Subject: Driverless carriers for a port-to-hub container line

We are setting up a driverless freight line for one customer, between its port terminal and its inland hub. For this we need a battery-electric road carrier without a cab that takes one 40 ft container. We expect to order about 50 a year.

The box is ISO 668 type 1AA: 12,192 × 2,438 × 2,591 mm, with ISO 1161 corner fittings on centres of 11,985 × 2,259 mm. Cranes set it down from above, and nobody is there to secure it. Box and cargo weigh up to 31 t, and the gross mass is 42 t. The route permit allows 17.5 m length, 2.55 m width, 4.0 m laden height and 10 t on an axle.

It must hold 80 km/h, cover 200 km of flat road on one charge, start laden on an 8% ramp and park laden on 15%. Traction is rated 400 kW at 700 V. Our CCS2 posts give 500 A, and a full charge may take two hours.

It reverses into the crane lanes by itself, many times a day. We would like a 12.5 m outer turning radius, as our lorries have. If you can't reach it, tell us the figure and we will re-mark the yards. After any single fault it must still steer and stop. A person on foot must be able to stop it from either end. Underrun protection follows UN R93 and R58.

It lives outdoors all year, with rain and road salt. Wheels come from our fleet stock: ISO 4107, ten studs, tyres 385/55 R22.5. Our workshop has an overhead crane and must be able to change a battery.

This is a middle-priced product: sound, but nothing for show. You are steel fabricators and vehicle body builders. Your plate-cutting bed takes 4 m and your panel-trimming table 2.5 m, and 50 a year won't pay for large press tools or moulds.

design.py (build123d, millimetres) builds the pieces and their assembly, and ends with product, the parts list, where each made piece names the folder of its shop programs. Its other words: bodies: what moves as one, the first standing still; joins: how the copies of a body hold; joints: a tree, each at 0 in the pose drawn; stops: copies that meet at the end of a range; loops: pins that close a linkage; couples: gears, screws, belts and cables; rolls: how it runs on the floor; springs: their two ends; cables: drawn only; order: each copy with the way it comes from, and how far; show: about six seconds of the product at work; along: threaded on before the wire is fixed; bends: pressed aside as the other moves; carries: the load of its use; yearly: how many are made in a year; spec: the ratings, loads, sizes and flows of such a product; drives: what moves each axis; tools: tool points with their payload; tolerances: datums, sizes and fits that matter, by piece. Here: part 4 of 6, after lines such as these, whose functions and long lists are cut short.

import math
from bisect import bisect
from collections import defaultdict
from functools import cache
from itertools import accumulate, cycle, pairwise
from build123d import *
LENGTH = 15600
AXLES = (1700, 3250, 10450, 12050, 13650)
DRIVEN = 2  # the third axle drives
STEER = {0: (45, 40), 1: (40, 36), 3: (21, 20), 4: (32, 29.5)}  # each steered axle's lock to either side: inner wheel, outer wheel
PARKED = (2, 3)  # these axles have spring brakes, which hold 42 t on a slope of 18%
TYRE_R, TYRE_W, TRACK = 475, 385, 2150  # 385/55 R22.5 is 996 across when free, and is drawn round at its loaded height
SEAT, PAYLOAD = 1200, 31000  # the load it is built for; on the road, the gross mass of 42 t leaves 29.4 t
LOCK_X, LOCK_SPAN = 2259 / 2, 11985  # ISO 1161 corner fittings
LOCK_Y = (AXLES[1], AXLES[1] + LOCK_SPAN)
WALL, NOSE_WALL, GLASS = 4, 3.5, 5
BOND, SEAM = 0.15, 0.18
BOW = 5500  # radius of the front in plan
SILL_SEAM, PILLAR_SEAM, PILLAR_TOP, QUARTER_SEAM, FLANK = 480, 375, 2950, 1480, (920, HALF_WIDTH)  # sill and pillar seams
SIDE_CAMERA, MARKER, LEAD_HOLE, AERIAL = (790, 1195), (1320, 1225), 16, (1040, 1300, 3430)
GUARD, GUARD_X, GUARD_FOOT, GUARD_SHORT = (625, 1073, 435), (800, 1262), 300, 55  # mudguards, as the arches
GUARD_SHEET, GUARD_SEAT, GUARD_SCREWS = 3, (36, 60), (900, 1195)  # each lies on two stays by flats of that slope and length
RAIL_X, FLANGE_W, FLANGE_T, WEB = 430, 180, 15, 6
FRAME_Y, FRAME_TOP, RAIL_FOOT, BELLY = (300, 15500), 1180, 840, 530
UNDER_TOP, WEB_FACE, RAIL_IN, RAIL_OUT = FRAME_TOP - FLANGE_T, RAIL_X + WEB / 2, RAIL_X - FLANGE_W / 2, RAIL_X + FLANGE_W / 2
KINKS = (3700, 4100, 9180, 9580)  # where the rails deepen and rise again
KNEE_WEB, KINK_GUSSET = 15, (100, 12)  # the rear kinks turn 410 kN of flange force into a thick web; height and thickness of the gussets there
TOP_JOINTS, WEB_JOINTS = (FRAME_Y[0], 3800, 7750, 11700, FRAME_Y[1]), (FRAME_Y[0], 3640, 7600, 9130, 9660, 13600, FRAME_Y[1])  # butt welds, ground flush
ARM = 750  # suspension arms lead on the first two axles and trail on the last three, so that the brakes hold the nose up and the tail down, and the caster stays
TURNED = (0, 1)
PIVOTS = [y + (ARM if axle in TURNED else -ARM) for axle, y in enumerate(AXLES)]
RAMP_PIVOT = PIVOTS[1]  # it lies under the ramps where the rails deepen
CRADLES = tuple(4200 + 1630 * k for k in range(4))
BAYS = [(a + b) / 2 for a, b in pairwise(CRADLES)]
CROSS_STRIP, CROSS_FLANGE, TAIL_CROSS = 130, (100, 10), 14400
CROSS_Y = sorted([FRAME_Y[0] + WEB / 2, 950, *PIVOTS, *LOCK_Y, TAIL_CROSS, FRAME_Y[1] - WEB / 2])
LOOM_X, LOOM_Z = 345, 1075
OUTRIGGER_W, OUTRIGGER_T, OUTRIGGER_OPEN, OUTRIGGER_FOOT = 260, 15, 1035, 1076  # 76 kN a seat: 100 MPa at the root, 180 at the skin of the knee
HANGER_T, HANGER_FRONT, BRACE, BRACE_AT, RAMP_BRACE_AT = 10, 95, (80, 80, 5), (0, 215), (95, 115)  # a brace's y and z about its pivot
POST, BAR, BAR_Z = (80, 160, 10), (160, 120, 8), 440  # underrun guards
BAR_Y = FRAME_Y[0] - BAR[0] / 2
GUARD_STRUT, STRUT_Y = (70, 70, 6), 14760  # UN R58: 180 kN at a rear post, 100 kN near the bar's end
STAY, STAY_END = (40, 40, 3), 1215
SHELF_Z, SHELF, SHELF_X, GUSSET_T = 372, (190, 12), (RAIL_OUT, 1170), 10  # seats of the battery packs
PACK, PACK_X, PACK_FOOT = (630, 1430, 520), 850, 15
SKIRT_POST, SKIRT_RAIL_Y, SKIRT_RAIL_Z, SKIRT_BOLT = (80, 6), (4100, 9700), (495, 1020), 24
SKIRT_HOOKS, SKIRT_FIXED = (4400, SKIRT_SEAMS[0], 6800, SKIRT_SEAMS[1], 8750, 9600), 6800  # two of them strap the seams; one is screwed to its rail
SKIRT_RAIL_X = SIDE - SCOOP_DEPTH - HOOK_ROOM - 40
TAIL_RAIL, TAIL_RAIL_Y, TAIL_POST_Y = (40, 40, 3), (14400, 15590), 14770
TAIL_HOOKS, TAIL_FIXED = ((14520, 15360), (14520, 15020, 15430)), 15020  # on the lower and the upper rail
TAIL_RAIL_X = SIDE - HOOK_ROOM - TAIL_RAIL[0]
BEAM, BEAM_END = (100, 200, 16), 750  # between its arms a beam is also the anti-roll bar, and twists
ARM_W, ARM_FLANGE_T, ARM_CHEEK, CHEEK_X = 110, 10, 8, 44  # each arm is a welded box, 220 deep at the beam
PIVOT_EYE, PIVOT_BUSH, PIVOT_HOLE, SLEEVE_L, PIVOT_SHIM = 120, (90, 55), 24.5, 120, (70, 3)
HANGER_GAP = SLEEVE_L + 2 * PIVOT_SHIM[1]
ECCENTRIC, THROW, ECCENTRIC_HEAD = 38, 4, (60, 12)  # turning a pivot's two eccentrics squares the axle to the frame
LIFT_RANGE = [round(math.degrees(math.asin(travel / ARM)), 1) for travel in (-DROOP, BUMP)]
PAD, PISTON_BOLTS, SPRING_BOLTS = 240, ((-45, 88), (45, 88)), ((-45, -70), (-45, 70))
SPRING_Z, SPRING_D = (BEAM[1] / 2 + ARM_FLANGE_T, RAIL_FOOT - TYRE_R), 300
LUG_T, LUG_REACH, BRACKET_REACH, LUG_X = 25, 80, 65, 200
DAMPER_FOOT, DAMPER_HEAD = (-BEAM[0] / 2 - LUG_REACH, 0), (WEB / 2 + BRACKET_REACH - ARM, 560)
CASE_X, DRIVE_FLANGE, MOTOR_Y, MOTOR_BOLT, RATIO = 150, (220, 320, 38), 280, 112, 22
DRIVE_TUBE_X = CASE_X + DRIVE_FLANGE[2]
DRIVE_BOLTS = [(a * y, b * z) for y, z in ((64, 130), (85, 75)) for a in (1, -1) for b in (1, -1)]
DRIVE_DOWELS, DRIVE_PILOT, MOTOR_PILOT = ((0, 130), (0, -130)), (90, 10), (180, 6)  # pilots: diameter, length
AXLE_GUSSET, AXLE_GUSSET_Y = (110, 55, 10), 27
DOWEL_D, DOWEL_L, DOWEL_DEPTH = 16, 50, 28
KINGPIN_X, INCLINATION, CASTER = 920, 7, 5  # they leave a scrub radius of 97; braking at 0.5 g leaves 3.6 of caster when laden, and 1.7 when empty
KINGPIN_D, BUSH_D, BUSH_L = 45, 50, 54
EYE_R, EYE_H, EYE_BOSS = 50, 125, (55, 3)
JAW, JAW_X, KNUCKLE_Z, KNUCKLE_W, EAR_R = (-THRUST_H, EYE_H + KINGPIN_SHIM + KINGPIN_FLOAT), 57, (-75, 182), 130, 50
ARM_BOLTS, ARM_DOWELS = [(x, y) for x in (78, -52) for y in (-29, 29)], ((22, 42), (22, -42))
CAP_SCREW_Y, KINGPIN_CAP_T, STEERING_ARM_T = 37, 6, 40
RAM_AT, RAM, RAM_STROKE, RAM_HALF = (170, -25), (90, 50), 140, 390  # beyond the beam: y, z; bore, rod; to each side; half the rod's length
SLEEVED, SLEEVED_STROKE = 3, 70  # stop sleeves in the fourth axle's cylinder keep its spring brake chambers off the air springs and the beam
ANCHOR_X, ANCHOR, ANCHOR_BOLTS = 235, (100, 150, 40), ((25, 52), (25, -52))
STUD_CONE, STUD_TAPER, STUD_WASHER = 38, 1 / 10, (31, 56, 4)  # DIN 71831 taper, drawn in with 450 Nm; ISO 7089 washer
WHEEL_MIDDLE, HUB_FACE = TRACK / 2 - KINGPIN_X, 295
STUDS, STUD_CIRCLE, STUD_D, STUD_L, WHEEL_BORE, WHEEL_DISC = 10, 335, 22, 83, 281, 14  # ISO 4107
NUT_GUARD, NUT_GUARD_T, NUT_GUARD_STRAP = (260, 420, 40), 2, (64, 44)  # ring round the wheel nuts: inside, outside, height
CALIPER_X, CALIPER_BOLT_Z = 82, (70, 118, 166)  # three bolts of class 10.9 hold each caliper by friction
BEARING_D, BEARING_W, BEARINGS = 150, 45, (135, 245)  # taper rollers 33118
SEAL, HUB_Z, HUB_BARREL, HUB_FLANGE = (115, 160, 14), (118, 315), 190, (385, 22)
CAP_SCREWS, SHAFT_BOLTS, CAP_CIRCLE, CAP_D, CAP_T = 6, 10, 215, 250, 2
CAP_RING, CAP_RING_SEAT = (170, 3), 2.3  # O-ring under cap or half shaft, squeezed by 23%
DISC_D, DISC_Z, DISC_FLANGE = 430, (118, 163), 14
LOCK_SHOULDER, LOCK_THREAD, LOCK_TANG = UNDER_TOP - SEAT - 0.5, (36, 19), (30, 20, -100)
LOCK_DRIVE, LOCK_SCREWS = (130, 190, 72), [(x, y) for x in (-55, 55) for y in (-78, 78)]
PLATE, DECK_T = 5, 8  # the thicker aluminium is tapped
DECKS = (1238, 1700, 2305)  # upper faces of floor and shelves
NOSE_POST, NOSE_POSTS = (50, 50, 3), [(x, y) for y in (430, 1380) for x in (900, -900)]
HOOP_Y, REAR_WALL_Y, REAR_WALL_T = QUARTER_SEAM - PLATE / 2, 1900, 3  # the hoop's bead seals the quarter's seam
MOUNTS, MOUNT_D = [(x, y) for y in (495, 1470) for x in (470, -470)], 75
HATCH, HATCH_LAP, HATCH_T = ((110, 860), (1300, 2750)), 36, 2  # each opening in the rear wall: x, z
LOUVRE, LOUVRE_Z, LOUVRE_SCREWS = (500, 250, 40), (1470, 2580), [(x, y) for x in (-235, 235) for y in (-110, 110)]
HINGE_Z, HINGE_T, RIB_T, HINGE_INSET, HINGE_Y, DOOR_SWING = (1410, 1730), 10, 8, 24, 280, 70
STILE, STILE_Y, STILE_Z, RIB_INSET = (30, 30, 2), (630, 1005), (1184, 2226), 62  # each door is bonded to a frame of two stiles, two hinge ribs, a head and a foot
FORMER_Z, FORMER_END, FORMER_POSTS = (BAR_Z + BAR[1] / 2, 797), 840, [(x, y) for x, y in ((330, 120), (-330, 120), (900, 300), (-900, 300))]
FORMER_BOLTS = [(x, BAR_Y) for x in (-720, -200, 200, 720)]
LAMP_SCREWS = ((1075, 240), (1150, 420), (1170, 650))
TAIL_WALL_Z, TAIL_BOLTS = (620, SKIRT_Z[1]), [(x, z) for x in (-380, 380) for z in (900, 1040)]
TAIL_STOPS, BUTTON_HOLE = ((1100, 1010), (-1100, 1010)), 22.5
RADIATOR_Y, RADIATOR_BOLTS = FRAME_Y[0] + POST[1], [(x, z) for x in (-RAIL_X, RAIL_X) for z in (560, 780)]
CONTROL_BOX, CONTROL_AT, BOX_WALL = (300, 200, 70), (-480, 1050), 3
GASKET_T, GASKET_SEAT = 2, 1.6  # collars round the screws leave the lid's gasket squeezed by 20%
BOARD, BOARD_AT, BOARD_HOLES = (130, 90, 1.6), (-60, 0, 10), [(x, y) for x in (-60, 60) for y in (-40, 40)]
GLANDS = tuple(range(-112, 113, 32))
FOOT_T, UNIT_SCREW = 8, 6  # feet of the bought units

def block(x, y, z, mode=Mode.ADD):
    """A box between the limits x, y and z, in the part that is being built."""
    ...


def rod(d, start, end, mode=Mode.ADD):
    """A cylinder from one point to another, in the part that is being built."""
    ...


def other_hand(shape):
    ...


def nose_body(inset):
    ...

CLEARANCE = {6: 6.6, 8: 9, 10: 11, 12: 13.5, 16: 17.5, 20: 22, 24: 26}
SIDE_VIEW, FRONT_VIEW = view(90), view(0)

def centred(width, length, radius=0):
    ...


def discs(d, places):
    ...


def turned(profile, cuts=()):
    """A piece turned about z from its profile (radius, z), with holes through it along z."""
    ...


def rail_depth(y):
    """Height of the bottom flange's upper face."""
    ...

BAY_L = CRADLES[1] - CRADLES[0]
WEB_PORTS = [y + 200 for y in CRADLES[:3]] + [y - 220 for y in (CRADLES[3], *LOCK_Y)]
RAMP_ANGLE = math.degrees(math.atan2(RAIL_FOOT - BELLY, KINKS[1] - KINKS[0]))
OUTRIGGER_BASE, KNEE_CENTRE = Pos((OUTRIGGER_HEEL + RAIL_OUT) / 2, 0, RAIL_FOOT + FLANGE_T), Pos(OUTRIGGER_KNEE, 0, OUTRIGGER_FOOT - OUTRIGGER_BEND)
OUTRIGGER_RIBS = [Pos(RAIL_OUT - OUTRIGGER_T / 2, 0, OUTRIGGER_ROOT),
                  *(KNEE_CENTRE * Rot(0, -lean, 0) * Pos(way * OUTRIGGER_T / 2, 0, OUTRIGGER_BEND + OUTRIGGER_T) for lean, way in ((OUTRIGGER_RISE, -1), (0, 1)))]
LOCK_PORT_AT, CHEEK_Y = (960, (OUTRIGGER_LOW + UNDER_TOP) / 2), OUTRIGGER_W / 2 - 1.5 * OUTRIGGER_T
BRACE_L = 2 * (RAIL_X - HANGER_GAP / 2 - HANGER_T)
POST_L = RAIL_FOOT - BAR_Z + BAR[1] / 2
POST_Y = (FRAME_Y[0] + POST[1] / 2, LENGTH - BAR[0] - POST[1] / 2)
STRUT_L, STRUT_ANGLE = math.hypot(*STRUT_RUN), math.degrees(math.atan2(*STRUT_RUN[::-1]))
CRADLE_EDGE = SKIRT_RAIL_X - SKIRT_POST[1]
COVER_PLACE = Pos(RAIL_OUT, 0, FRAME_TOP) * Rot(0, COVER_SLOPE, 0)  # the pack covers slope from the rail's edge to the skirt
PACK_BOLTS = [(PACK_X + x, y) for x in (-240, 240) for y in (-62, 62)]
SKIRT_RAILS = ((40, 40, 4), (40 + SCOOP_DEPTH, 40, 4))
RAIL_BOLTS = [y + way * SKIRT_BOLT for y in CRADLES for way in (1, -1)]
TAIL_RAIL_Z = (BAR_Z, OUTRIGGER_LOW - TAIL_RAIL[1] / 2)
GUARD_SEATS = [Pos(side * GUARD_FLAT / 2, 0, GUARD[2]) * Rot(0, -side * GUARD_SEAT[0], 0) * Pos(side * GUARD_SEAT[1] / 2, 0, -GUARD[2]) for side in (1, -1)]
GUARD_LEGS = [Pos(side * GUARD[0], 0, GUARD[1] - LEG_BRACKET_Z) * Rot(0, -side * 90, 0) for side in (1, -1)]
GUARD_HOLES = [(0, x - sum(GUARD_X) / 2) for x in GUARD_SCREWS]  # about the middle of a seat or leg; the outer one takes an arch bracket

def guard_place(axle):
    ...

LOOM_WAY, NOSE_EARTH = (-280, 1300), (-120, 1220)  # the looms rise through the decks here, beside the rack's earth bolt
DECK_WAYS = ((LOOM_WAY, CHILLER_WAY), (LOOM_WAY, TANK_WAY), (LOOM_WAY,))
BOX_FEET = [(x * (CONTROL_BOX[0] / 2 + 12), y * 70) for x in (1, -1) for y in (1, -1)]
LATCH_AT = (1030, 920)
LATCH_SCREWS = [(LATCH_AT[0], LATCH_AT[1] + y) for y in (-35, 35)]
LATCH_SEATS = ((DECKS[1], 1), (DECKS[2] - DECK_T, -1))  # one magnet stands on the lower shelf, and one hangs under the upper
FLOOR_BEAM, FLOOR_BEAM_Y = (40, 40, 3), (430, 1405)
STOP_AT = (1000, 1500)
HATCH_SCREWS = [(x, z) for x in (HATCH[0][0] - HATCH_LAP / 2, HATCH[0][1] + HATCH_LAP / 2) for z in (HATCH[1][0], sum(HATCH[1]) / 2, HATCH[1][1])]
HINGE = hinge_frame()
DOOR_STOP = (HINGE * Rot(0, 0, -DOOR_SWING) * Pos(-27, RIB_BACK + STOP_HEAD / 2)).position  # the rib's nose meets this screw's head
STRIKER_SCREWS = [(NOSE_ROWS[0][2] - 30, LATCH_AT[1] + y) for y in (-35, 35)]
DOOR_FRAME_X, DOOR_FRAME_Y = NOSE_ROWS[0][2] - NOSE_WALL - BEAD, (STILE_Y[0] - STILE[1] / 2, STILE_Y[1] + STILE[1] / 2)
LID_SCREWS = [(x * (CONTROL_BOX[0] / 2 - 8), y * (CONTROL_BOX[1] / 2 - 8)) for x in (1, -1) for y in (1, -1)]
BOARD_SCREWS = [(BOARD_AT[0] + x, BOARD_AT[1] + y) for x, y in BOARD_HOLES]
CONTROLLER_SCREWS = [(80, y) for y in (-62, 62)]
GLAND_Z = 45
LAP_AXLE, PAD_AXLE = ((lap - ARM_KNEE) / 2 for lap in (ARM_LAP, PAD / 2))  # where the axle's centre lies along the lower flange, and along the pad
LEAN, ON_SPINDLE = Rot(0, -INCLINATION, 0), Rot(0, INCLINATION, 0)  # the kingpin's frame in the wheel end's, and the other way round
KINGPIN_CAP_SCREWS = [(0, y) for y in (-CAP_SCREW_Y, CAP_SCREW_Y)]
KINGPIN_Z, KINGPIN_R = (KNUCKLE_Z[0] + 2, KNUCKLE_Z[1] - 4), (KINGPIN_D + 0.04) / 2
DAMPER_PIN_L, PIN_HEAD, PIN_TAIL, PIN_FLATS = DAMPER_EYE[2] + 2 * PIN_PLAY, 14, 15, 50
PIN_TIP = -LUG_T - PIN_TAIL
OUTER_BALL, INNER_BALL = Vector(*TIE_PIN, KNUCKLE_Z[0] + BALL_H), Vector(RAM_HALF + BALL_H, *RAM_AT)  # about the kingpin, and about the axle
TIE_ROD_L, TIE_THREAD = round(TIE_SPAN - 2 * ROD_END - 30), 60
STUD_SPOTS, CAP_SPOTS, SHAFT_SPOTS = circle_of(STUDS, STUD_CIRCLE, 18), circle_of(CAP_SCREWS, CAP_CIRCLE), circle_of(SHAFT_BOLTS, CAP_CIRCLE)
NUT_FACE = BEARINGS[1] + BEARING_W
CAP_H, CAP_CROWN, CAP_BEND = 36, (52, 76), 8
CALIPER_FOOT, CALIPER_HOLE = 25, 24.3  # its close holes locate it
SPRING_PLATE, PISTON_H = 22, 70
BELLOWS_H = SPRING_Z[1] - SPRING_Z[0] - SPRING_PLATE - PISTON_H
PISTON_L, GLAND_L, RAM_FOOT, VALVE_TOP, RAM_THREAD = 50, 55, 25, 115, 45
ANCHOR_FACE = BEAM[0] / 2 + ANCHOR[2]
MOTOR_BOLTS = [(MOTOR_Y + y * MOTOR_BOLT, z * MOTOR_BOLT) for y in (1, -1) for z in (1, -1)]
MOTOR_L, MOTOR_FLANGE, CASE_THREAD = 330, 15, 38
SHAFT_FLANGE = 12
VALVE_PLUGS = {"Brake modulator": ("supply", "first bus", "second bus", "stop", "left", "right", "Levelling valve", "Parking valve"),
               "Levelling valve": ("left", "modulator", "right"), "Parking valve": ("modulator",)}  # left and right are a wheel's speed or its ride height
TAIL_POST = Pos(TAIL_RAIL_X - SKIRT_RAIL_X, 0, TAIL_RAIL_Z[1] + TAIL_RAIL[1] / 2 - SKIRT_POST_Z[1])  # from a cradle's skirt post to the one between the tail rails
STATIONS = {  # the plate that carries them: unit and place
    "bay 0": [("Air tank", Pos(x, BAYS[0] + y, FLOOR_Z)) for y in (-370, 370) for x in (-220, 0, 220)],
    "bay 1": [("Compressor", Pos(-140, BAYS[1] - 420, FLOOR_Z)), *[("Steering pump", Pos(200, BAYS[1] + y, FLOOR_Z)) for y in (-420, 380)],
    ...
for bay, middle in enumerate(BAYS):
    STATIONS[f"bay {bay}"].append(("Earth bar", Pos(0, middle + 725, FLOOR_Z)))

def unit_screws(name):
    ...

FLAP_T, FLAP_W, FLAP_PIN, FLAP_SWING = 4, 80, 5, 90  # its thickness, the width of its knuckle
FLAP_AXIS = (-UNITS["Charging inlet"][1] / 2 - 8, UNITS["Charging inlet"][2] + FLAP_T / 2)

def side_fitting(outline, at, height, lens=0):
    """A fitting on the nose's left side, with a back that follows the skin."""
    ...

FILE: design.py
@cache
def make_side_camera_left():
    return side_fitting(centred(90, 50, 10), SIDE_CAMERA, 38, lens=26)


@cache
def make_side_marker_left():
    return side_fitting(centred(100, 36, 16), MARKER, 15)


def make_side_camera_right():
    return other_hand(make_side_camera_left())


def make_side_marker_right():
    return other_hand(make_side_marker_left())


def make_aerial():
    x, y, top = AERIAL
    with BuildPart() as part:
        rod(44, (x, y, 3180), (x, y, 3255))
        rod(18, (x, y, 3255), (x, y, top))
        add(nose_body(-BOND), mode=Mode.SUBTRACT)
    return part.part


def make_stop_button():
    return turned([(0, -50), (11, -50), (11, 0), (30, 0), (30, 2), (14, 2), (14, 18), (20, 20), (20, 30, 8), (0, 32)])


def make_door_latch():
    top = HINGE_Z[1] + RIB_T + 24 - DECKS[1]
    with BuildPart() as part:
        extrude(centred(40, 90, 5) - discs(CLEARANCE[6], [(0, y - LATCH_AT[1]) for _, y in LATCH_SCREWS]), amount=FOOT_T, dir=(0, 0, 1))
        block((-20, 50), (-20, 20), (0, top))
    return part.part


def make_door_striker():
    reach = STRIKER_SCREWS[0][0] - LATCH_AT[0] - 50
    with BuildPart() as part:
        extrude(centred(30, 90, 5) - discs(CLEARANCE[6], [(0, b - LATCH_AT[1]) for _, b in STRIKER_SCREWS]), amount=FOOT_T, dir=(0, 0, 1))
        block((-reach, 15), (-12, 12), (0, 20))
    return part.part


# ---- Putting it together: every copy gets its place, its body, its joins and its step
PLACES, BODIES, JOINS = defaultdict(list), defaultdict(list, frame=[]), []
JOINTS, LOOPS, COUPLES, SPRINGS, STOPS, DRIVES, WHEELS, BENDS = [], [], [], [], [], [], [], []
HOME, ACROSS, OVER = Location(), Rot(0, 90, 0), Rot(180, 0, 0)
SIDES = {"left": HOME, "right": Rot(0, 0, 180)}
SIGNS = {"left": 1, "right": -1}
UP, DOWN, OUT, IN, AFT, FORE = (0, 0, 1), (0, 0, -1), (1, 0, 0), (-1, 0, 0), (0, 1, 0), (0, -1, 0)


def join(kind, copy, *others):
    JOINS.extend([copy, other, kind] for other in others)


class Bench:
    """The steps that build one group. Places and ways are given in the bench's frame."""

    def __init__(self, frame=HOME, body="frame", steps=None):
        self.frame, self.body, self.steps = frame, body, [] if steps is None else steps

    def at(self, place=HOME, body=None):
        return Bench(self.frame * place, body or self.body, self.steps)

    def aside(self, place=HOME, body=None):
        return Bench(self.frame * place, body or self.body)

    def point(self, *place):
        return [round(v, 3) for v in (self.frame * Pos(*place)).position]

    def way(self, way):
        return [round(v, 4) + 0 for v in (self.frame * Pos(way)).position - self.frame.position]

    def copy(self, name, place=HOME, body=None):
        PLACES[name].append(self.frame * place)
        BODIES[body or self.body].append(f"{name}-{len(PLACES[name])}")
        return BODIES[body or self.body][-1]

    def step(self, copies, way=None, travel=0, path=()):
        moves = {"path": [self.way(move) for move in path]} if path else {"from": self.way(way), "travel": travel} if way else {}
        self.steps.append({"put": list(copies), **moves})
        return copies

    def put(self, name, place=HOME, way=None, travel=0, path=(), **joins):
        copy, = self.step([self.copy(name, place)], way, travel, path)
        for kind, others in joins.items():
            join(kind, copy, *others)
        return copy

    def pour(self, name, place, *between):
        """A bead of adhesive, laid where it lies."""
        copy = self.copy(name, place)
        self.steps.append({"put": [copy], "in_place": "poured"})
        join("glue", copy, *between)

    def fit(self, name, group, way=None, travel=0, path=()):
        self.steps.append({"group": name, "steps": group.steps})
        self.step(["@" + name], way, travel, path)

    def screws(self, name, spots, way, travel, then=()):
        """Fasteners that bear at the spots and come in from that way; then is the rest of their way out."""
        copies = [self.copy(name, Location(Plane(spot, z_dir=way))) for spot in spots]
        return self.step(copies, way, travel, then and [Vector(way) * travel, *then])

    def joint(self, kind, on, moves, at, axis, **words):
        JOINTS.append({"name": moves, "type": kind, "on": on, "moves": moves, "at": self.point(*at), "axis": self.way(axis), **words})
        return JOINTS[-1]

    def loop(self, first, second, at, axis, **words):
        LOOPS.append({"between": [first, second], "at": self.point(*at), "axis": self.way(axis), **words})


def spots(places, z):
    return [(x, y, z) for x, y in places]


def holding(joints, copies, y):
    """The one of the copies, laid end to end between those joints, that lies at y."""
    return copies[min(bisect(joints, y), len(copies)) - 1]


def weld_ladder(shop):
    """Two plate girders and their crossmembers. Returns what other pieces are welded to."""
    flanges, webs, cross_webs, rail_joints = {}, {}, {}, (FRAME_Y[0], *KINKS)
    for side, sign in SIGNS.items():
        rail, flipped = shop.at(Pos(sign * RAIL_X, 0)), Rot(0, 90 - 90 * sign, 0)
        high, slope = RAIL_FOOT + FLANGE_T, Rot(-RAMP_ANGLE, 0, 0)
        girder = rail.aside()
        lower = []
        for name, place in (("Flange front", Pos(0, 0, high - FLANGE_T / 2) * flipped), ("Flange ramp", Pos(0, KINKS[0], high) * slope), ("Flange middle", Pos(0, 0, BELLY + FLANGE_T / 2)),
                            ("Rear ramp", Pos(0, KINKS[3], high) * SIDES["right"] * slope), ("Flange rear", Pos(0, 0, high - FLANGE_T / 2) * flipped)):
            lower.append(girder.put(name, place, UP if lower else None, 100, weld=lower[-1:]))
        upright = []
        for name, (start, end) in zip(("Web front", "Web middle", "Web drive", "Web knee", "Web rear", "Web tail"), pairwise(WEB_JOINTS)):
            under = [flange for flange, (a, b) in zip(lower, pairwise((*rail_joints, FRAME_Y[1]))) if a < end and b > start]
            upright.append(girder.put(name, HOME, UP, 400, weld=under + upright[-1:]))
        flanges[side], webs[side] = (lambda y, row=lower: holding(rail_joints, row, y)), (lambda y, row=upright: holding(WEB_JOINTS, row, y))
        for name, kink, way, through in (("Kink gusset", KINKS[0], -1, WEB), ("Kink gusset", KINKS[2], -1, KNEE_WEB), ("Knee gusset", KINKS[3], 1, KNEE_WEB)):
            y = kink + way * KINK_GUSSET[1] / 2
            for turn in SIDES.values():
                girder.at(Pos(0, y, rail_depth(y)) * turn).put(name, Pos(through / 2, 0), OUT, 150, weld=[flanges[side](y), webs[side](y)])
        for turn in SIDES.values():
            girder.at(Pos(0, RAMP_PIVOT, rail_depth(RAMP_PIVOT)) * slope * turn).put("Kink gusset", Pos(WEB / 2, 0), OUT, 150, weld=[flanges[side](RAMP_PIVOT), webs[side](RAMP_PIVOT)])
        if side == "left":
            shop.steps += girder.steps
            for y in sorted([*CROSS_Y, *CRADLES]):
                name = "Deep cross web" if y in CRADLES else "End web" if y in (CROSS_Y[0], CROSS_Y[-1]) else "Bolster web" if y == LOCK_Y[0] else "Cross web"
                cross_webs[y] = shop.put(name, Pos(0, y), UP, 700, weld=[webs[side](y)])
            over_ramps = shop.put("Long cross flange", Pos(0, RAMP_PIVOT, high), IN, 900, weld=[cross_webs[RAMP_PIVOT], webs[side](RAMP_PIVOT)])
        else:
            shop.fit("right girder", girder, IN, 200)
    floors = {RAMP_PIVOT: over_ramps}
    for y, cross_web in cross_webs.items():
        join("weld", cross_web, webs["right"](y))
        if y in floors:
            join("weld", floors[y], webs["right"](y))
            continue
        middle = min(max(y, FRAME_Y[0] + CROSS_FLANGE[0] / 2), FRAME_Y[1] - CROSS_FLANGE[0] / 2)
        name = {LOCK_Y[0]: "Bolster flange", TAIL_CROSS: "Tail cross flange", LOCK_Y[1]: "Rear bolster flange"}.get(y, "Rear cross flange" if y > KINKS[3] else "Cross flange")
        floors[y] = shop.put(name, Pos(0, middle, rail_depth(y)), DOWN, 100, weld=[cross_web, *(flanges[side](y) for side in SIDES)])
    for name, y in zip(("Tank floor", "Pump floor", "Inverter floor"), CRADLES):
        shop.put(name, HOME, UP, 700, weld=[floors[y], flanges["left"](y), flanges["right"](y)])
    tops = []
    for name, (start, end) in zip(("Top plate front", "Top plate middle", "Top plate drive", "Top plate rear"), pairwise(TOP_JOINTS)):
        under = sorted({webs[side](y) for side in SIDES for y in (start + 1, end - 1)}) + [copy for y, copy in cross_webs.items() if start < y < end]
        tops.append(shop.put(name, Pos(0, 0, UNDER_TOP), UP, 100, weld=under + tops[-1:]))
    return flanges, webs, cross_webs, floors, lambda y: holding(TOP_JOINTS, tops, y)


def axle_frame(axle):
    return Pos(0, AXLES[axle], TYRE_R) * Rot(0, 0, 180 if axle in TURNED else 0)


def true_side(axle, side):
    """The vehicle's side on which that side of an axle lies."""
    return side if axle not in TURNED else "left" if side == "right" else "right"


def caster(axle):
    """Leans an axle's kingpins toward the tail."""
    return Rot(0 if axle == DRIVEN else CASTER if axle in TURNED else -CASTER, 0, 0)


def kingpin_frame(axle, side):
    return caster(axle) * SIDES[side] * Pos(KINGPIN_X, 0) * LEAN


def along_flank(sign, x, y, z):
    """The place of a rail that runs aft from there, with its own x outward."""
    return Location(Plane((sign * x, y, z), (sign, 0, 0), AFT))


def weld_frame(shop):
    """The ladder with its hangers, outriggers, cradles, stays and guards. Returns the lock seats."""
    flanges, webs, cross_webs, cross_flanges, top = weld_ladder(shop)
    for axle, y in enumerate(PIVOTS):
        bench, inner = shop.at(axle_frame(axle)), []
        kind, brace = ("Ramp hanger", RAMP_BRACE_AT) if y == RAMP_PIVOT else ("Hanger", BRACE_AT)
        for side, sign in SIGNS.items():
            girder = flanges[true_side(axle, side)](y)
            plates = [bench.put(kind, Pos(sign * (RAIL_X + out * (HANGER_GAP + HANGER_T) / 2), -ARM), DOWN, 100, weld=[girder]) for out in (-1, 1)]
            inner.append(plates[0])
            bench.put(f"{kind} face", Pos(sign * RAIL_X, -ARM), DOWN, 100, weld=[girder, *plates])
            bench.put("Damper bracket", Pos(sign * (LUG_X + LUG_T / 2) - LUG_T / 2, *DAMPER_HEAD), AFT, 100, weld=[cross_webs[y], cross_flanges[y], top(y)])
        bench.put("Hanger brace", Pos(-BRACE_L / 2, brace[0] - ARM, brace[1]) * ACROSS, DOWN, 400, weld=inner)
    front, rear = ([shop.put("Guard post", Pos(sign * RAIL_X, y, RAIL_FOOT - POST_L), DOWN, 100, weld=[flanges[side](y)]) for side, sign in SIGNS.items()] for y in POST_Y)
    shop.put("Front guard", Pos(0, BAR_Y, BAR_Z) * SIDE_VIEW.location, FORE, 100, weld=front)
    guard = shop.put("Rear guard", Pos(-TAIL_RAIL_X, LENGTH - BAR[0] / 2, BAR_Z) * SIDE_VIEW.location, AFT, 100, weld=rear)
    seats = []
    for (side, turn), post in zip(SIDES.items(), rear):
        sign = SIGNS[side]
        shop.put("Guard strut", Pos(sign * RAIL_X, POST_Y[1] - POST[1] / 2, BAR_Z) * Rot(90 - STRUT_ANGLE, 0, 0), (sign, 0, 0), 150, weld=[post, flanges[side](STRUT_Y)])
        for y in sorted({*PIVOTS, STRUT_Y} - {RAMP_PIVOT}):
            shop.at(Pos(0, y) * turn).put("Rail stiffener", HOME, OUT, 100, weld=[webs[side](y), flanges[side](y), top(y)])
        for end, y in zip(("front", "rear"), LOCK_Y):
            bench = shop.at(Pos(0, y) * turn)
            ribbed = bench.aside()
            chord = ribbed.put("Outrigger flange", OUTRIGGER_BASE, weld=[flanges[side](y)])
            ribs = [ribbed.put("Outrigger rib", place, AFT, 250, weld=[chord]) for place in OUTRIGGER_RIBS]
            bench.fit(f"outrigger flange {end} {side}", ribbed, OUT, 200)
            cheeks = [bench.put("Outrigger web", Pos(0, way * CHEEK_Y), (0, way, 0), 50, weld=[webs[side](y), top(y), chord, *ribs]) for way in (1, -1)]
            deck_plate = bench.put("Outrigger top", HOME, UP, 100, weld=[*cheeks, top(y)])
            seats.append(bench.put("Lock seat", Pos(LOCK_X, 0, SEAT), UP, 100, weld=[deck_plate]))
        tail_rails = [shop.put("Tail rail", along_flank(sign, TAIL_RAIL_X + TAIL_RAIL[0] / 2, TAIL_RAIL_Y[0], z), (sign, 0, 0), 100, weld=carriers)
                      for z, carriers in zip(TAIL_RAIL_Z, ([guard], cheeks))]
        join("crimp", tail_rails[1], *shop.screws("Rivet nut", [(sign * TAIL_RAIL_X, TAIL_FIXED, TAIL_RAIL_Z[1])], (-sign, 0, 0), 30))
        shop.at(Pos(0, TAIL_POST_Y) * turn).put("Skirt post", TAIL_POST, IN, 100, weld=tail_rails)
        for y in CRADLES:
            bench = shop.at(Pos(0, y) * turn)
            cradle = bench.put("Cradle", HOME, OUT, 200, weld=[webs[side](y), flanges[side](y), top(y)])
            shelf = bench.put("Pack seat", HOME, DOWN, 100, weld=[cradle])
            bench.put("Seat gusset", path=[(-30, 0, 0), (0, 0, -200)], weld=[cradle, shelf, flanges[side](y)])
            bench.put("Skirt post", HOME, OUT, 100, weld=[cradle])
            bench.put("Cradle cap", COVER_PLACE, UP, 100, weld=[cradle])
        for axle, y in enumerate(AXLES):
            for seat in GUARD_SEATS:
                bench = shop.at(Pos(0, y) * turn * guard_place(axle) * seat)
                stay = bench.put("Mudguard stay", Pos(0, WEB_FACE - sum(GUARD_X) / 2, -STAY[1] / 2) * Rot(-90, 0, 0), AFT, 200, weld=[webs[side](bench.frame.position.Y)])
                join("crimp", stay, *bench.screws("Rivet nut", spots(GUARD_HOLES, 0), UP, 30))
    return seats


def fit_inlet(bench, travel):
    pair = bench.step([bench.copy("Charging inlet"), bench.copy("Inlet flap", body="inlet flap")], UP, travel)
    bench.joint("hinge", "frame", "inlet flap", (0, *FLAP_AXIS), OUT, range=[0, FLAP_SWING], holds_by=pair)
    STOPS.append({"joint": "inlet flap", "at": FLAP_SWING, "between": pair})


def fit_units(shop, station, travel):
    for name, place in STATIONS[station]:
        bench = shop.at(place)
        if name == "Charging inlet":
            fit_inlet(bench, travel)
        else:
            bench.put(name, HOME, UP, travel, path=[(0, 0, 20), (0, -1000, 0)] if name == "Chiller" else ())
        then = [(0, 0, 120), (0, -1500, 0)] if name == "Fuse box" else [(0, 0, 230)] if name in ("Expansion tank", "Computer", *VALVE_PLUGS) else ()
        bench.screws(f"Bolt M{UNIT_SCREW}x16", spots(unit_screws(name), FOOT_T), UP, 30, then)


def build_hub(end, kind, name, wheel):
    """Bearings, hub and brake disc go onto a spindle; end is the bench of what carries the spindle."""
    shaft = end.at(ACROSS)
    hub = shaft.aside(body=wheel)
    barrel = hub.put(kind)
    inner, outer = Pos(0, 0, BEARINGS[0] + BEARING_W) * OVER, Pos(0, 0, BEARINGS[1])
    join("press", hub.step([hub.copy("Bearing cup", inner), hub.copy("Bearing cone", inner, end.body)], DOWN, 80)[0], barrel)
    hub.put("Hub seal", Pos(0, 0, HUB_Z[0]), DOWN, 30, press=[barrel])
    hub.put("Brake disc", HOME, DOWN, 170)
    for way in (1, -1):
        studs = [hub.copy("Wheel stud", Pos(x, y, HUB_FACE - HUB_FLANGE[1] - DISC_FLANGE)) for x, y in STUD_SPOTS if y * way > 0]
        for stud in hub.step(studs, path=[(0, 0, -STUD_L - 1), (0, way * 200, 0)]):
            join("press", stud, barrel)
    shaft.fit(f"hub {name}", hub, UP, 240)
    shaft.put("Bearing spacer", HOME, UP, 150)
    join("press", shaft.step([shaft.copy("Bearing cup", outer, wheel), shaft.copy("Bearing cone", outer)], UP, 90)[0], barrel)
    shaft.put("Spindle nut", Pos(0, 0, NUT_FACE), UP, 40)
    shaft.at(body=wheel).put("Cap ring", Pos(0, 0, HUB_Z[1] - CAP_RING_SEAT / 2), UP, 20)


def fit_pin(bench, at, way, then, nut_then=()):
    """A damper's pin, whose shoulder bears at that place and which comes in from that way, and its nut behind the plate."""
    bench.screws("Damper pin", [at], way, DAMPER_PIN_L + 1 - PIN_TIP, then)
    bench.screws("Thin nut M24", [Vector(at) - Vector(way) * LUG_T], -Vector(way), PIN_TAIL + 1, nut_then)


def fit_dowels(bench, places, z, holder):
    """Dowels in a face that lies at z and looks up."""
    for dowel in bench.screws("Dowel", spots(places, z + 1 - DOWEL_DEPTH), UP, DOWEL_L):
        join("press", dowel, holder)


def fit_caliper(bench, axle, side):
    sign = SIGNS[side]
    bench.put(f"Spring caliper {side}" if axle in PARKED else f"Caliper {side}", Pos(sign * KINGPIN_X, 0), FORE, 300)
    bench.screws("Bolt M24x60", [(sign * (KINGPIN_X + CALIPER_X), -KNUCKLE_W / 2 - CALIPER_FOOT, z) for z in CALIPER_BOLT_Z], FORE, 200)


def weld_arm(bench, sign, beam):
    """One side's suspension arm and damper lug. Returns the pivot's eye."""
    x, outside = sign * RAIL_X, BEAM[1] / 2 + ARM_FLANGE_T
    box = [bench.put("Suspension arm", Pos(x + out * CHEEK_X, 0), FORE, 100, weld=[beam]) for out in (1, -1)]
    box += [bench.put(name, Location(Plane((x, y, way[2] * outside), FORE, -Vector(way))), way, 100, weld=[beam, *box])
            for name, y, way in (("Arm flange", LAP_AXLE, DOWN), ("Spring pad", PAD_AXLE, UP))]
    bench.put("Damper lug", Pos(sign * (LUG_X + LUG_T / 2) - LUG_T / 2, *DAMPER_FOOT) * OVER, FORE, 100, weld=[beam])
    return bench.put("Pivot eye", Pos(x, -ARM) * SIDE_VIEW.location, FORE, 100, weld=box)


def press_pivot(bench, sign, boss):
    """The sleeve is clamped between the hangers, and so belongs to the frame."""
    pivot = Pos(sign * RAIL_X, -ARM) * SIDE_VIEW.location
    join("press", bench.step([bench.copy("Pivot bush", pivot), bench.copy("Pivot sleeve", pivot, "frame")], (sign, 0, 0), 120)[0], boss)


def fit_knuckle(bench, axle, side, body, boss):
    """A knuckle on its kingpin."""
    pin, beam_body, lid = bench.at(kingpin_frame(axle, side), body), bench.body, KNUCKLE_Z[1] + KINGPIN_CAP_T
    fork, fixed = pin.aside(), pin.at(body=beam_body)
    knuckle = fork.put("Knuckle")
    fork.put("Kingpin bush", Pos(0, 0, KNUCKLE_Z[0]), DOWN, 70, press=[knuckle])
    fork.put("Kingpin bush", Pos(0, 0, KNUCKLE_Z[1] - BUSH_L), UP, 70, press=[knuckle])
    fit_dowels(fork.at(OVER), ARM_DOWELS, -KNUCKLE_Z[0], knuckle)
    fork.step([fork.copy("Thrust housing", Pos(0, 0, JAW[0])), fork.copy("Thrust race", Pos(0, 0, JAW[0]), beam_body)], IN, 150)
    pin.fit(f"knuckle {axle + 1} {side}", fork, OUT, 150)
    fixed.put("Kingpin shim", Pos(0, 0, EYE_H), AFT, 120)
    kingpin = fixed.put("Kingpin", HOME, UP, 270, press=[boss])
    if side == "left":
        fixed.put("Sensor magnet", Pos(0, 0, KINGPIN_Z[1]), UP, 10, glue=[kingpin])
        pin.put("Angle sensor", Pos(0, 0, KNUCKLE_Z[1]), UP, 40)
    else:
        pin.put("Kingpin cap", Pos(0, 0, KNUCKLE_Z[1]), UP, 40)
        pin.screws("Grease nipple", [(0, 0, lid)], UP, 10)
    pin.screws("Bolt M8x16", spots(KINGPIN_CAP_SCREWS, lid), UP, 30)
    pin.joint("hinge", beam_body, body, (0, 0, 0), UP, **({"range": [-STEER[axle][0], STEER[axle][1]]} if side == "left" else {}))


def fit_steered_hub(bench, axle, side, body):
    name, end = f"{axle + 1} {true_side(axle, side)}", bench.at(SIDES[side] * Pos(KINGPIN_X, 0), body)
    build_hub(end, "Hub", name, f"wheel {name}")
    fit_caliper(bench.at(caster(axle), body), axle, side)
    hub = end.at(ACROSS, f"wheel {name}")
    hub.put("Hub cap", Pos(0, 0, HUB_Z[1] + CAP_H) * OVER, UP, 50)
    hub.screws("Bolt M12x20", spots(CAP_SPOTS, HUB_Z[1] + CAP_T), UP, 40)
    bench.joint("hinge", body, f"wheel {name}", (SIGNS[side] * TRACK / 2, 0, 0), (-1 if axle in TURNED else 1, 0, 0))


def fit_tie_rod(bench, axle, side, knuckle, ram):
    """The rod is screwed into the ram, and the steering arm then goes up over its stud and the knuckle's dowels."""
    sign, body, pin = SIGNS[side], f"tie rod {axle + 1} {side}", kingpin_frame(axle, side)
    stud = pin * Pos(OUTER_BALL.X, sign * OUTER_BALL.Y, OUTER_BALL.Z)
    outer, inner, upright = stud.position, Vector(sign * INNER_BALL.X, *RAM_AT), Plane(pin).z_dir
    along, middle = (outer - inner).normalized(), (outer + inner) / 2
    tie = bench.aside(body=body)
    tie.put("Tie rod", Location(Plane(middle, z_dir=along)))
    ends = ((along, "Rod end", Plane(outer, -along, upright - along * upright.dot(along)), "Ball stud", stud, knuckle, "Thin nut M24"),
            (-along, "Fine rod end", Plane(inner, z_dir=along), "Axial stud", Location(Plane(inner, z_dir=(sign, 0, 0))), ram, "Fine nut M24"))
    for way, socket_name, socket_at, ball_name, ball_at, carrier, nut in ends:
        unit = tie.aside()
        unit.step([unit.copy(socket_name, Location(socket_at)), unit.copy(ball_name, ball_at, carrier)])
        unit.put(nut, Location(Plane(middle + way * TIE_ROD_L / 2, z_dir=way)), -way, 70)
        tie.fit(f"{socket_name.lower()} {axle + 1} {side}", unit, way, 60)
    bench.fit(body, tie, path=[(sign * RAM_THREAD, 0, 0), (0, 400, 0)])
    below, under = bench.at(pin, knuckle), KNUCKLE_Z[0] - STEERING_ARM_T
    below.put(f"Steering arm {side}", Pos(0, 0, under + STEERING_ARM_T / 2) * SIDES[side], DOWN, 80)
    below.screws("Bolt M24x70", spots(ARM_BOLTS, under), DOWN, 80)
    for name, z in (("Stud washer", under), ("Stud nut", under - STUD_WASHER[2])):
        below.screws(name, [(OUTER_BALL.X, sign * OUTER_BALL.Y, z)], DOWN, 40)
    below.screws("Grease nipple", [(0, 0, under)], DOWN, 10)
    bench.joint("ball", ram, body, inner, along)
    bench.loop(body, knuckle, outer, upright, type="ball")


def build_steered_axle(bench, axle):
    number, ram = axle + 1, f"ram {axle + 1}"
    beam = bench.put("Axle beam", Pos(-BEAM_END, 0) * SIDE_VIEW.location)
    eyes = {side: bench.put("Kingpin eye", kingpin_frame(axle, side), (sign, 0, 0), 100, weld=[beam]) for side, sign in SIGNS.items()}
    for sign in SIGNS.values():
        bench.put("Cylinder anchor", Location(Plane((sign * ANCHOR_X, BEAM[0] / 2, RAM_AT[1]), (sign, 0, 0), AFT)), AFT, 100, weld=[beam])
    for sign, boss in [(sign, weld_arm(bench, sign, beam)) for sign in SIGNS.values()]:
        press_pivot(bench, sign, boss)
    knuckles = {"left": f"steer {number}", "right": f"knuckle {number}"}
    for side, body in knuckles.items():
        fit_knuckle(bench, axle, side, body, eyes[side])
    kind = "Sleeved" if axle == SLEEVED else "Steering"
    cylinder = bench.step([bench.copy(f"{kind} cylinder", Pos(0, *RAM_AT)), bench.copy(f"{kind} ram", Pos(0, *RAM_AT), ram)], AFT, 200)
    bench.screws("Bolt M20x60", [(sign * (ANCHOR_X + x), ANCHOR_FACE + RAM_FOOT, RAM_AT[1] + z) for sign in SIGNS.values() for x, z in ANCHOR_BOLTS], AFT, 200)
    bench.joint("slide", bench.body, ram, (0, *RAM_AT), OUT)
    for side, body in knuckles.items():
        fit_tie_rod(bench, axle, side, body, ram)
        fit_steered_hub(bench, axle, side, body)
    # 70 kN at 160 bar give 13.7 kNm straight ahead and 9.5 kNm at the inner wheel's lock; the brake is the lock valve
    DRIVES.append({"joint": knuckles["left"], "by": cylinder, "rated": 6000, "peak": 7000, "speed": 20 if axle < DRIVEN else 15, "brake": True})

def build_drive_axle(bench, axle):
    outputs, inputs = {}, {}
    case = bench.copy("Reducer case")
    for side, sign in SIGNS.items():
        outputs[side] = bench.copy("Reducer output", SIDES[side] * ACROSS, f"wheel {axle + 1} {side}")
        inputs[side] = bench.copy("Reducer input", Pos(0, MOTOR_Y) * SIDES[side] * ACROSS, f"rotor {side}")
    bench.step([case, *outputs.values(), *inputs.values()])
    for side, turn in SIDES.items():
        half = bench.aside()
        outward, stub = half.at(turn), half.aside(turn * Pos(KINGPIN_X, 0))
        flange = outward.put("Axle flange", Pos(DRIVE_TUBE_X, 0) * SIDE_VIEW.location)
        beam = outward.put("Axle tube", Pos(DRIVE_TUBE_X, 0) * SIDE_VIEW.location, OUT, 100, weld=[flange])
        for way in (UP, DOWN):
            for y in (AXLE_GUSSET_Y, -AXLE_GUSSET_Y):
                outward.put("Axle gusset", Pos(DRIVE_TUBE_X, y, way[2] * BEAM[1] / 2) * Rot(90 * way[2], 0, 0), way, 100, weld=[flange, beam])
        boss = weld_arm(half, SIGNS[side], beam)
        block_end = stub.put("Axle end")  # welded on last, on a mandrel through the spindle and the flange's pilot
        stub.put("Spindle", ACROSS, OUT, 100, weld=[block_end])
        outward.fit(f"stub {side}", stub, OUT, 100)
        join("weld", block_end, beam)
        press_pivot(half, SIGNS[side], boss)
        fit_dowels(bench.at(turn * SIDE_VIEW.location), DRIVE_DOWELS, CASE_X, case)
        bench.at(turn).fit(f"axle half {side}", half, OUT, 100)
        for way in (1, -1):
            bench.at(turn).screws("Bolt M20x70", [(DRIVE_TUBE_X, y, z) for y, z in DRIVE_BOLTS if z * way > 0], OUT, 90, [(0, 0, way * 300)])
    for side, sign in SIGNS.items():
        name, turn = f"{axle + 1} {side}", SIDES[side]
        wheel, motor = f"wheel {name}", bench.at(Pos(sign * CASE_X, MOTOR_Y) * turn * ACROSS * Rot(0, 0, 90))
        pair = motor.step([motor.copy("Motor stator"), motor.copy("Motor rotor", body=f"rotor {side}")], UP, 120)
        motor.screws("Bolt M12x40", [(y - MOTOR_Y, z, MOTOR_FLANGE) for y, z in MOTOR_BOLTS], UP, 50)
        build_hub(bench.at(turn * Pos(KINGPIN_X, 0)), "Drive hub", name, wheel)
        fit_caliper(bench, axle, side)
        shaft = bench.at(turn * ACROSS, wheel)
        shaft.put("Half shaft", HOME, UP, 1220)
        shaft.screws("Bolt M16x35", spots(SHAFT_SPOTS, KINGPIN_X + HUB_Z[1] + SHAFT_FLANGE), UP, 50)
        bench.joint("hinge", bench.body, wheel, (sign * TRACK / 2, 0, 0), OUT)
        bench.joint("hinge", bench.body, f"rotor {side}", (sign * CASE_X, MOTOR_Y, 0), OUT)
        COUPLES.append({"follows": f"rotor {side}", "drive": wheel, "ratio": -RATIO, "between": [inputs[side], outputs[side]], "unit": True})
        DRIVES.append({"joint": wheel, "by": pair, "rated": 7000, "peak": 14000, "speed": 3000, "brake": True})  # the brake is the wheel's own


def fit_axle(shop, axle):
    """An axle is built aside with its air springs, lifted between its hangers, and given its dampers."""
    number = axle + 1
    bench, body = shop.at(axle_frame(axle)), f"axle {number}"
    bench.joint("hinge", "frame", body, (0, -ARM, 0), OUT, range=LIFT_RANGE)
    module = bench.aside(body=body)
    (build_drive_axle if axle == DRIVEN else build_steered_axle)(module, axle)
    for side, sign in SIGNS.items():
        seat = module.at(Pos(sign * RAIL_X, 0, SPRING_Z[0]))
        top, piston, bellows = seat.step([seat.copy("Spring plate", Pos(0, 0, SPRING_Z[1] - SPRING_Z[0]) * SIDES[side], "frame"), seat.copy("Spring piston"),
                                          seat.copy("Spring bellows", Pos(0, 0, PISTON_H))], UP, 100)
        seat.screws("Bolt M12x30", spots(PISTON_BOLTS, -ARM_FLANGE_T), DOWN, 40)
        SPRINGS.append({"copy": bellows, "from": [body, seat.point(0, 0, PISTON_H)], "to": ["frame", seat.point(0, 0, PISTON_H + BELLOWS_H)]})
    DRIVES.append({"joint": body, "by": [top, piston], "rated": 66000, "peak": 86000, "speed": 1.2})
    bench.fit(f"axle {number}", module, DOWN, 500)
    for side, sign in SIGNS.items():
        face, cheek = HANGER_GAP / 2 + HANGER_T, HANGER_GAP / 2 + HANGER_T + ECCENTRIC_HEAD[1]
        for out in (1, -1):
            bench.put("Pivot shim", Location(Plane((sign * RAIL_X + out * SLEEVE_L / 2, -ARM, 0), z_dir=(out, 0, 0))), DOWN, 150)
            bench.put("Pivot eccentric", Location(Plane((sign * RAIL_X + out * face, -ARM, THROW), DOWN, (-out, 0, 0))), (out, 0, 0), 30)
        bench.screws("Bolt M24x200", [(sign * (RAIL_X + cheek), -ARM, 0)], (sign, 0, 0), 220)
        bench.screws("Lock nut M24", [(sign * (RAIL_X - cheek), -ARM, 0)], (-sign, 0, 0), 50)
        for x, y in SPRING_BOLTS:
            bench.screws("Bolt M12x30", [(sign * (RAIL_X + x), y, SPRING_Z[1] + FLANGE_T)], UP, 50, [(-sign * 200, 3 * y, 0), (0, 0, 400)])
        foot, head = (Vector(sign * (LUG_X + LUG_T + DAMPER_PIN_L / 2), *end) for end in (DAMPER_FOOT, DAMPER_HEAD))
        damper, damper_rod = f"damper {number} {side}", f"damper rod {number} {side}"
        bench.step([bench.copy("Damper tube", Location(Plane(foot, OUT, head - foot)), damper), bench.copy("Damper rod", Location(Plane(head, OUT, foot - head)), damper_rod)],
                   path=[(sign * 15, 0, 0), (0, 20, -20), *([(0, 0, -260), (0, 130, 0)] if PIVOTS[axle] == RAMP_PIVOT else []), (0, 0, -900)])
        fit_pin(bench.at(body=body), (sign * (LUG_X + LUG_T), *DAMPER_FOOT), (sign, 0, 0), [(0, 0, -300)])
        fit_pin(bench, (sign * (LUG_X + LUG_T), *DAMPER_HEAD), (sign, 0, 0), [(0, 200, 0), (0, 0, 40), (-sign * 150, 0, 0), (0, 0, 300)], [(0, 120, 0)])
        bench.joint("hinge", body, damper, foot, OUT)
        bench.joint("slide", damper, damper_rod, head, (head - foot).normalized())
        bench.loop(damper_rod, "frame", head, OUT)


def fit_wheels(shop):
    for number, y in enumerate(AXLES, 1):
        for side, turn in SIDES.items():
            hub = shop.at(Pos(0, y, TYRE_R) * turn * Pos(KINGPIN_X, 0) * ACROSS, f"wheel {number} {side}")
            WHEELS.append([hub.body, hub.step([hub.copy("Wheel"), hub.copy("Tyre")], UP, 400)[1]])
            hub.put("Nut guard", Pos(0, 0, HUB_FACE + WHEEL_DISC), UP, 80)
            hub.screws("Wheel nut", [(x, y, HUB_FACE + WHEEL_DISC + (0 if k % (STUDS // 2) else NUT_GUARD_T)) for k, (x, y) in enumerate(STUD_SPOTS)], UP, 50)


def fit_locks(shop):
    for side, turn in SIDES.items():
        for end, y in zip(("front", "rear"), LOCK_Y):
            bench, body = shop.at(Pos(0, y) * turn * Pos(LOCK_X, 0, SEAT)), f"lock {end} {side}"
            spindle = bench.at(Rot(0, 0, 90), body)
            spindle.put("Lock pin", HOME, UP, 140)
            spindle.screws("Thin nut M36", [(0, 0, LOCK_SHOULDER)], DOWN, 80)
            pair = bench.step([bench.copy("Lock drive"), spindle.copy("Lock wheel")], DOWN, 100)
            bench.screws("Bolt M8x85", spots(LOCK_SCREWS, UNDER_TOP - SEAT - LOCK_DRIVE[2]), DOWN, 100)
            bench.joint("hinge", "frame", body, (0, 0, 0), UP, range=[0, 90])
            DRIVES.append({"joint": body, "by": pair, "rated": 40, "peak": 60, "speed": 30, "brake": True})  # the brake is its self-locking worm


def fit_equipment(shop):
    for sign in SIGNS.values():
        shop.screws("Loom grommet", [(sign * LOOM_X, y - WEB / 2, LOOM_Z) for y in CROSS_Y[1:-1] if y != LOCK_Y[0]], AFT, 20)
        shop.screws("Bolster grommet", [(sign * LOOM_X, LOCK_Y[0] - OUTRIGGER_T / 2, LOOM_Z)], AFT, 20)
        shop.screws("Rail grommet", [(sign * (RAIL_X - WEB / 2), y, LOOM_Z) for y in WEB_PORTS], (sign, 0, 0), 100)
        shop.screws("Lock grommet", [(sign * LOCK_PORT_AT[0], y - CHEEK_Y + OUTRIGGER_T / 2, LOCK_PORT_AT[1]) for y in LOCK_Y], FORE, 20)
    for bay in range(len(BAYS)):
        fit_units(shop, f"bay {bay}", 700)
    fit_units(shop, "rails", 250)
    fit_units(shop, "posts", 100)
    shop.put("Radiator", Pos(0, RADIATOR_Y), DOWN, 600)
    shop.screws("Bolt M8x16", [(x, RADIATOR_Y + FOOT_T, z) for x, z in RADIATOR_BOLTS], AFT, 30)
    for turn in SIDES.values():
        for y in BAYS:
            bench = shop.at(Pos(0, y) * turn)
            bench.put("Battery pack", Pos(PACK_X, 0, SHELF_Z), UP, 850)
            bench.screws("Bolt M12x30", [(x, offset - math.copysign(BAY_L / 2, offset), SHELF_Z + PACK_FOOT) for x, offset in PACK_BOLTS], UP, 40)
    tail = shop.aside()
    tail.put("Tail wall")
    fit_units(tail, "tail wall", 100)
    tail.screws("Stop button", [(x, FRAME_Y[1] + DECK_T, z) for x, z in TAIL_STOPS], AFT, 60)
    tail.screws("Button nut", [(x, FRAME_Y[1], z) for x, z in TAIL_STOPS], FORE, 60)
    shop.fit("tail wall", tail, AFT, 150)
    shop.screws("Bolt M6x16", [(x, FRAME_Y[1] + DECK_T, z) for x, z in TAIL_BOLTS], AFT, 30)


def build_control_box(bench):
    bench.put("Control box")
    bench.screws("Cable gland", [(x, CONTROL_BOX[1] / 2, GLAND_Z) for x in GLANDS], AFT, 20)
    bench.screws("Gland nut", [(x, CONTROL_BOX[1] / 2 - BOX_WALL, GLAND_Z) for x in GLANDS], FORE, 20)
    bench.put("Stop board", Pos(BOARD_AT), UP, 70)
    bench.screws("Tapping screw", spots(BOARD_SCREWS, BOARD_AT[2] + BOARD[2]), UP, 70)
    bench.put("Safety controller", Pos(CONTROLLER_SCREWS[0][0], 0, BOARD_AT[2]), UP, 70)
    bench.screws("Tapping screw", spots(CONTROLLER_SCREWS, BOARD_AT[2] + 2), UP, 70)
    bench.put("Lid gasket", Pos(0, 0, CONTROL_BOX[2]), UP, 20)
    bench.put("Control lid", Pos(0, 0, CONTROL_BOX[2] + GASKET_SEAT), UP, 20)
    bench.screws("Tapping screw", spots(LID_SCREWS, CONTROL_BOX[2] + GASKET_SEAT + 2), UP, 20)


def build_nose_frame(nose):
    """The welded rack with all that it carries. Returns what the skin is bonded to."""
    floor = nose.put("Nose floor")
    for y in FLOOR_BEAM_Y:
        nose.put("Floor beam", Pos(-NOSE_POSTS[0][0] - NOSE_POST[0] / 2, y, DECKS[0] - DECK_T - FLOOR_BEAM[1] / 2) * ACROSS, DOWN, 50, weld=[floor])
    decks, posts = [floor], []
    for post, shelf, z in zip(("Lower post", "Upper post"), ("Lower shelf", "Upper shelf"), DECKS):
        posts.append([nose.put(post, Pos(x, y, z), UP, 50, weld=decks[-1:]) for x, y in NOSE_POSTS])
        decks.append(nose.put(shelf, HOME, UP, 50, weld=posts[-1]))
    hoops, walls = [], []
    for k, (side, turn) in enumerate(SIDES.items()):
        hoops.append(nose.put("Hoop", Pos(0, HOOP_Y + PLATE / 2) * turn, AFT, 600, weld=decks + hoops))
        for z, row in zip(HINGE_Z, posts):
            nose.put("Hinge arm", Pos(0, 0, z) * Rot(0, 180 * k, 0), FORE, 100, weld=[row[k]])
    for turn in SIDES.values():
        walls.append(nose.put("Rear wall", Pos(0, REAR_WALL_Y + REAR_WALL_T / 2) * turn, AFT, 50, weld=[floor, *walls]))
    for level in range(len(DECKS)):
        for way in DECK_WAYS[level]:
            nose.put("Deck grommet", Pos(*way, DECKS[level] - DECK_T), UP, 20)
        fit_units(nose, f"deck {level}", 200)
    nose.screws("Bolt M6x10", spots([NOSE_EARTH], DECKS[0]), UP, 20)
    box = nose.aside(Pos(*CONTROL_AT, DECKS[1]))
    build_control_box(box)
    nose.fit("control box", box, path=[(0, 0, 130), (-900, 0, 0)])
    nose.at(box.frame).screws("Bolt M6x16", spots(BOX_FEET, FOOT_T), UP, 30)
    for side, sign in SIGNS.items():
        nose.screws("Stop button", [(sign * STOP_AT[0], REAR_WALL_Y + REAR_WALL_T, STOP_AT[1])], AFT, 60)
        nose.screws("Button nut", [(sign * STOP_AT[0], REAR_WALL_Y, STOP_AT[1])], FORE, 60)
        for z, way in LATCH_SEATS:
            nose.put("Door latch", Location(Plane((sign * LATCH_AT[0], LATCH_AT[1], z), (sign, 0, 0), (0, 0, way))), (0, 0, way), 80)
            nose.screws("Bolt M6x16", [(sign * x, y, z + way * FOOT_T) for x, y in LATCH_SCREWS], (0, 0, way), 30)
        nose.screws("Stop screw", [(sign * DOOR_STOP.X, DOOR_STOP.Y, z + HINGE_T / 2) for z in HINGE_Z], UP, 20)
    return decks, hoops, walls


def fit_nose_skin(nose, decks, hoops, walls):
    shell = nose.aside()
    roof = shell.put("Roof")
    flanks, quarters, pillars, seals = [], [], [], []
    for side, sign in SIGNS.items():
        flanks.append(shell.put(f"Nose side {side}", HOME, (sign, 0, 0), 100, glue=[roof]))
        quarters.append(shell.put(f"Quarter {side}", HOME, (sign, 0, 0), 100, glue=[roof]))
        pillars.append(shell.put(f"Pillar {side}", HOME, FORE, 100, glue=[flanks[-1]]))
        seals.append(shell.put(f"Door seal {side}", HOME, (-sign, 0.3, 0), 300, glue=[flanks[-1], pillars[-1]]))
        window = shell.put(f"Window {side}", HOME, (-sign, 0.3, 0), 300, glue=seals[-1:])
        shell.pour(f"Window bead {side}", HOME, window, flanks[-1], pillars[-1])
        shell.put(f"Side marker {side}", HOME, (sign, 0, 0), 30, glue=flanks[-1:])
    sill = shell.put("Nose sill", HOME, FORE, 100, glue=pillars)
    panes = shell.put("Face lower", HOME, AFT, 300), shell.put("Face upper", HOME, (0, 1, -0.3), 300)
    for side, pillar, flank in zip(SIDES, pillars, flanks):
        shell.pour(f"Face bead {side}", HOME, *panes, sill, roof, pillar, flank)
    shell.put("Light strip", HOME, FORE, 30, glue=panes[:1])
    shell.put("Aerial", HOME, UP, 80, glue=[roof])
    nose.fit("nose shell", shell, FORE, 2000)
    for k, turn in enumerate(SIDES.values()):
        nose.pour("Hoop bead", Pos(0, QUARTER_SEAM) * turn, hoops[k], roof, flanks[k], quarters[k])
        nose.pour("Hoop bead", Pos(0, REAR_WALL_Y) * turn, walls[k], roof, quarters[k])
        for floor, z in zip(decks[:2], DECKS):
            nose.pour("Deck bead", Pos(0, 0, z - DECK_T / 2) * Rot(0, 180 * k, 0), floor, pillars[k])
    for side, seal in zip(SIDES, seals):
        fit_door(nose, side, seal)


def fit_door(nose, side, seal):
    """The frame is welded and bonded into the leaf; the door goes in with its lip tucked behind the pillar."""
    sign, k = SIGNS[side], list(SIDES).index(side)
    body, axis, seat, flipped = f"door {side}", (sign * HINGE.position.X, HINGE.position.Y), [z + HINGE_T / 2 for z in HINGE_Z], Rot(0, 180 * k, 0)
    door, frame = nose.aside(body=body), nose.aside(body=body)
    foot_at = Pos(0, 0, STILE_Z[0] - RIB_T / 2) * flipped
    foot = frame.put("Door foot", foot_at)
    stiles = [frame.put("Door stile", Pos(sign * (DOOR_FRAME_X - STILE[0] / 2), y, STILE_Z[0]), UP, 50, weld=[foot]) for y in STILE_Y]
    ribs = [frame.put("Door rib", Pos(0, 0, z + RIB_T / 2) * flipped, (-sign, 0, 0), 60, weld=stiles) for z in seat]
    head = frame.put("Door head", Pos(0, 0, STILE_Z[1] + RIB_T / 2) * flipped, UP, 50, weld=stiles)
    strikers = []
    for z in (seat[1] + RIB_T, STILE_Z[1] + RIB_T):
        strikers.append(frame.put("Door striker", Pos(sign * STRIKER_SCREWS[0][0], LATCH_AT[1], z) * SIDES[side], UP, 30))
        frame.screws("Bolt M6x16", [(sign * x, y, z + FOOT_T) for x, y in STRIKER_SCREWS], UP, 25)
    leaf = door.put(f"Door {side}")
    door.fit(f"door frame {side}", frame, (-sign, 0.5, 0), 100)
    door.pour(f"Door bead {side}", HOME, leaf, *ribs, *stiles, head)
    door.pour("Foot bead", foot_at, leaf, foot)
    door.put(f"Side camera {side}", HOME, (sign, 0, 0), 30, glue=[leaf])
    door.put(f"Door lip {side}", HOME, (-sign, -0.3, 0), 100, glue=[leaf])
    nose.fit(body, door, path=[(sign * 16, 11, 0), (sign * 200, -60, 0)])
    nose.screws("Hinge pin", [(*axis, z) for z in seat], UP, 25)
    nose.joint("hinge", "frame", body, (*axis, seat[0]), (0, 0, -sign), range=[0, DOOR_SWING], holds_by=[f"Door latch-{2 * k + 1}", strikers[0]])
    BENDS.append([seal, leaf])
    STOPS.append({"joint": body, "at": DOOR_SWING, "between": [ribs[0], f"Stop screw-{2 * k + 1}"]})


def fit_hatches(nose, walls):
    face = REAR_WALL_Y + REAR_WALL_T
    for (side, sign), wall in zip(SIGNS.items(), walls):
        join("crimp", wall, *nose.screws("Rivet nut", [(sign * x, face, z) for x, z in HATCH_SCREWS], AFT, 30))
        nose.put("Hatch gasket", Pos(0, face + GASKET_T / 2) * SIDES[side], AFT, 100)
        hatch, inside = nose.aside(), face + GASKET_SEAT
        hatch.put("Rear hatch", Pos(0, inside + HATCH_T / 2) * SIDES[side])
        for z in LOUVRE_Z:
            vent = hatch.at(Location(Plane((sign * sum(HATCH[0]) / 2, inside + HATCH_T, z), OUT, AFT)))
            vent.put("Louvre", HOME, UP, 50)
            vent.screws("Bolt M6x16", spots(LOUVRE_SCREWS, -HATCH_T), DOWN, 30)
        nose.fit(f"hatch {side}", hatch, AFT, 150)
        nose.screws("Bolt M8x16", [(sign * x, inside + HATCH_T, z) for x, z in HATCH_SCREWS], AFT, 30)


def fit_nose(shop):
    shop.step([shop.copy("Nose mount", Pos(x, y, FRAME_TOP)) for x, y in MOUNTS], UP, 60)
    for x, y in MOUNTS:
        shop.screws("Bolt M12x30", [(x, y, UNDER_TOP)], DOWN, 40, [(math.copysign(200, x), 0, 0), (0, 0, 200)])
    nose = shop.aside()
    carriers = build_nose_frame(nose)
    shop.fit("nose frame", nose, UP, 200)
    shop.screws("Bolt M12x20", spots(MOUNTS, DECKS[0]), UP, 30)
    return carriers


def fit_bumper_carrier(shop):
    carrier = shop.aside()
    lower = carrier.put("Lower former")
    posts = [carrier.put("Former post", Pos(x, y, FORMER_Z[0] + DECK_T), UP, 50, weld=[lower]) for x, y in FORMER_POSTS]
    upper = carrier.put("Upper former", HOME, UP, 50, weld=posts)
    fit_units(carrier, "former", 100)
    for side, sign in SIGNS.items():
        carrier.step([carrier.copy(f"Headlamp {side}"), carrier.copy(f"Headlamp lens {side}")], (sign, -0.5, 0), 300)
        carrier.screws("Bolt M6x20", [(sign * x, y, FORMER_Z[0]) for x, y in LAMP_SCREWS], DOWN, 30)
    shop.fit("bumper carrier", carrier, path=[(0, 0, 10), (0, -900, 0)])
    shop.screws("Bolt M8x16", spots(FORMER_BOLTS, FORMER_Z[0] + DECK_T), UP, 30)
    return [lower, upper]


def on_bow(z, angle, flip=0):
    """The place of a strip that starts at that angle from the middle of the bumper, just inside its skin."""
    return Pos(0, BOW, sum(z) / 2) * Rot(0, flip, 0) * Rot(0, 0, angle) * Pos(0, WALL + BOND - BOW) * Rot(-90, 0, 0)


def fit_mudguards(shop):
    """Mudguards and skirt rails."""
    for side, turn in SIDES.items():
        for axle, y in enumerate(AXLES):
            bench = shop.at(Pos(0, y) * turn * guard_place(axle))
            guard = bench.put("Mudguard" if axle < DRIVEN else "Short mudguard", HOME, AFT, 500)
            for seat in GUARD_SEATS:
                bench.at(seat).screws("Bolt M8x16", spots(GUARD_HOLES[:1], GUARD_SHEET), UP, 30)
            for leg in GUARD_LEGS if axle < DRIVEN else ():
                join("crimp", guard, *bench.at(leg).screws("Rivet nut", spots(GUARD_HOLES[1:], GUARD_SHEET), UP, 30))
        sign = SIGNS[side]
        for name, size, z, nuts in zip(("Lower skirt rail", "Upper skirt rail"), SKIRT_RAILS, SKIRT_RAIL_Z, (RAIL_BOLTS, [*RAIL_BOLTS, SKIRT_FIXED])):
            bench = shop.aside()
            carrier = bench.put(name, along_flank(sign, SKIRT_RAIL_X + size[0] / 2, SKIRT_RAIL_Y[0], z))
            join("crimp", carrier, *bench.screws("Rivet nut", [(sign * SKIRT_RAIL_X, y, z) for y in nuts], (-sign, 0, 0), 30))
            shop.fit(f"{name.lower()} {side}", bench, (sign, 0, 0), 100)
            for way, row in ((1, RAIL_BOLTS[::2]), (-1, RAIL_BOLTS[1::2])):
                shop.screws("Bolt M8x20", [(sign * CRADLE_EDGE, y, z) for y in row], (-sign, 0, 0), 30, [(0, way * 30, 0), (0, 0, 900)])
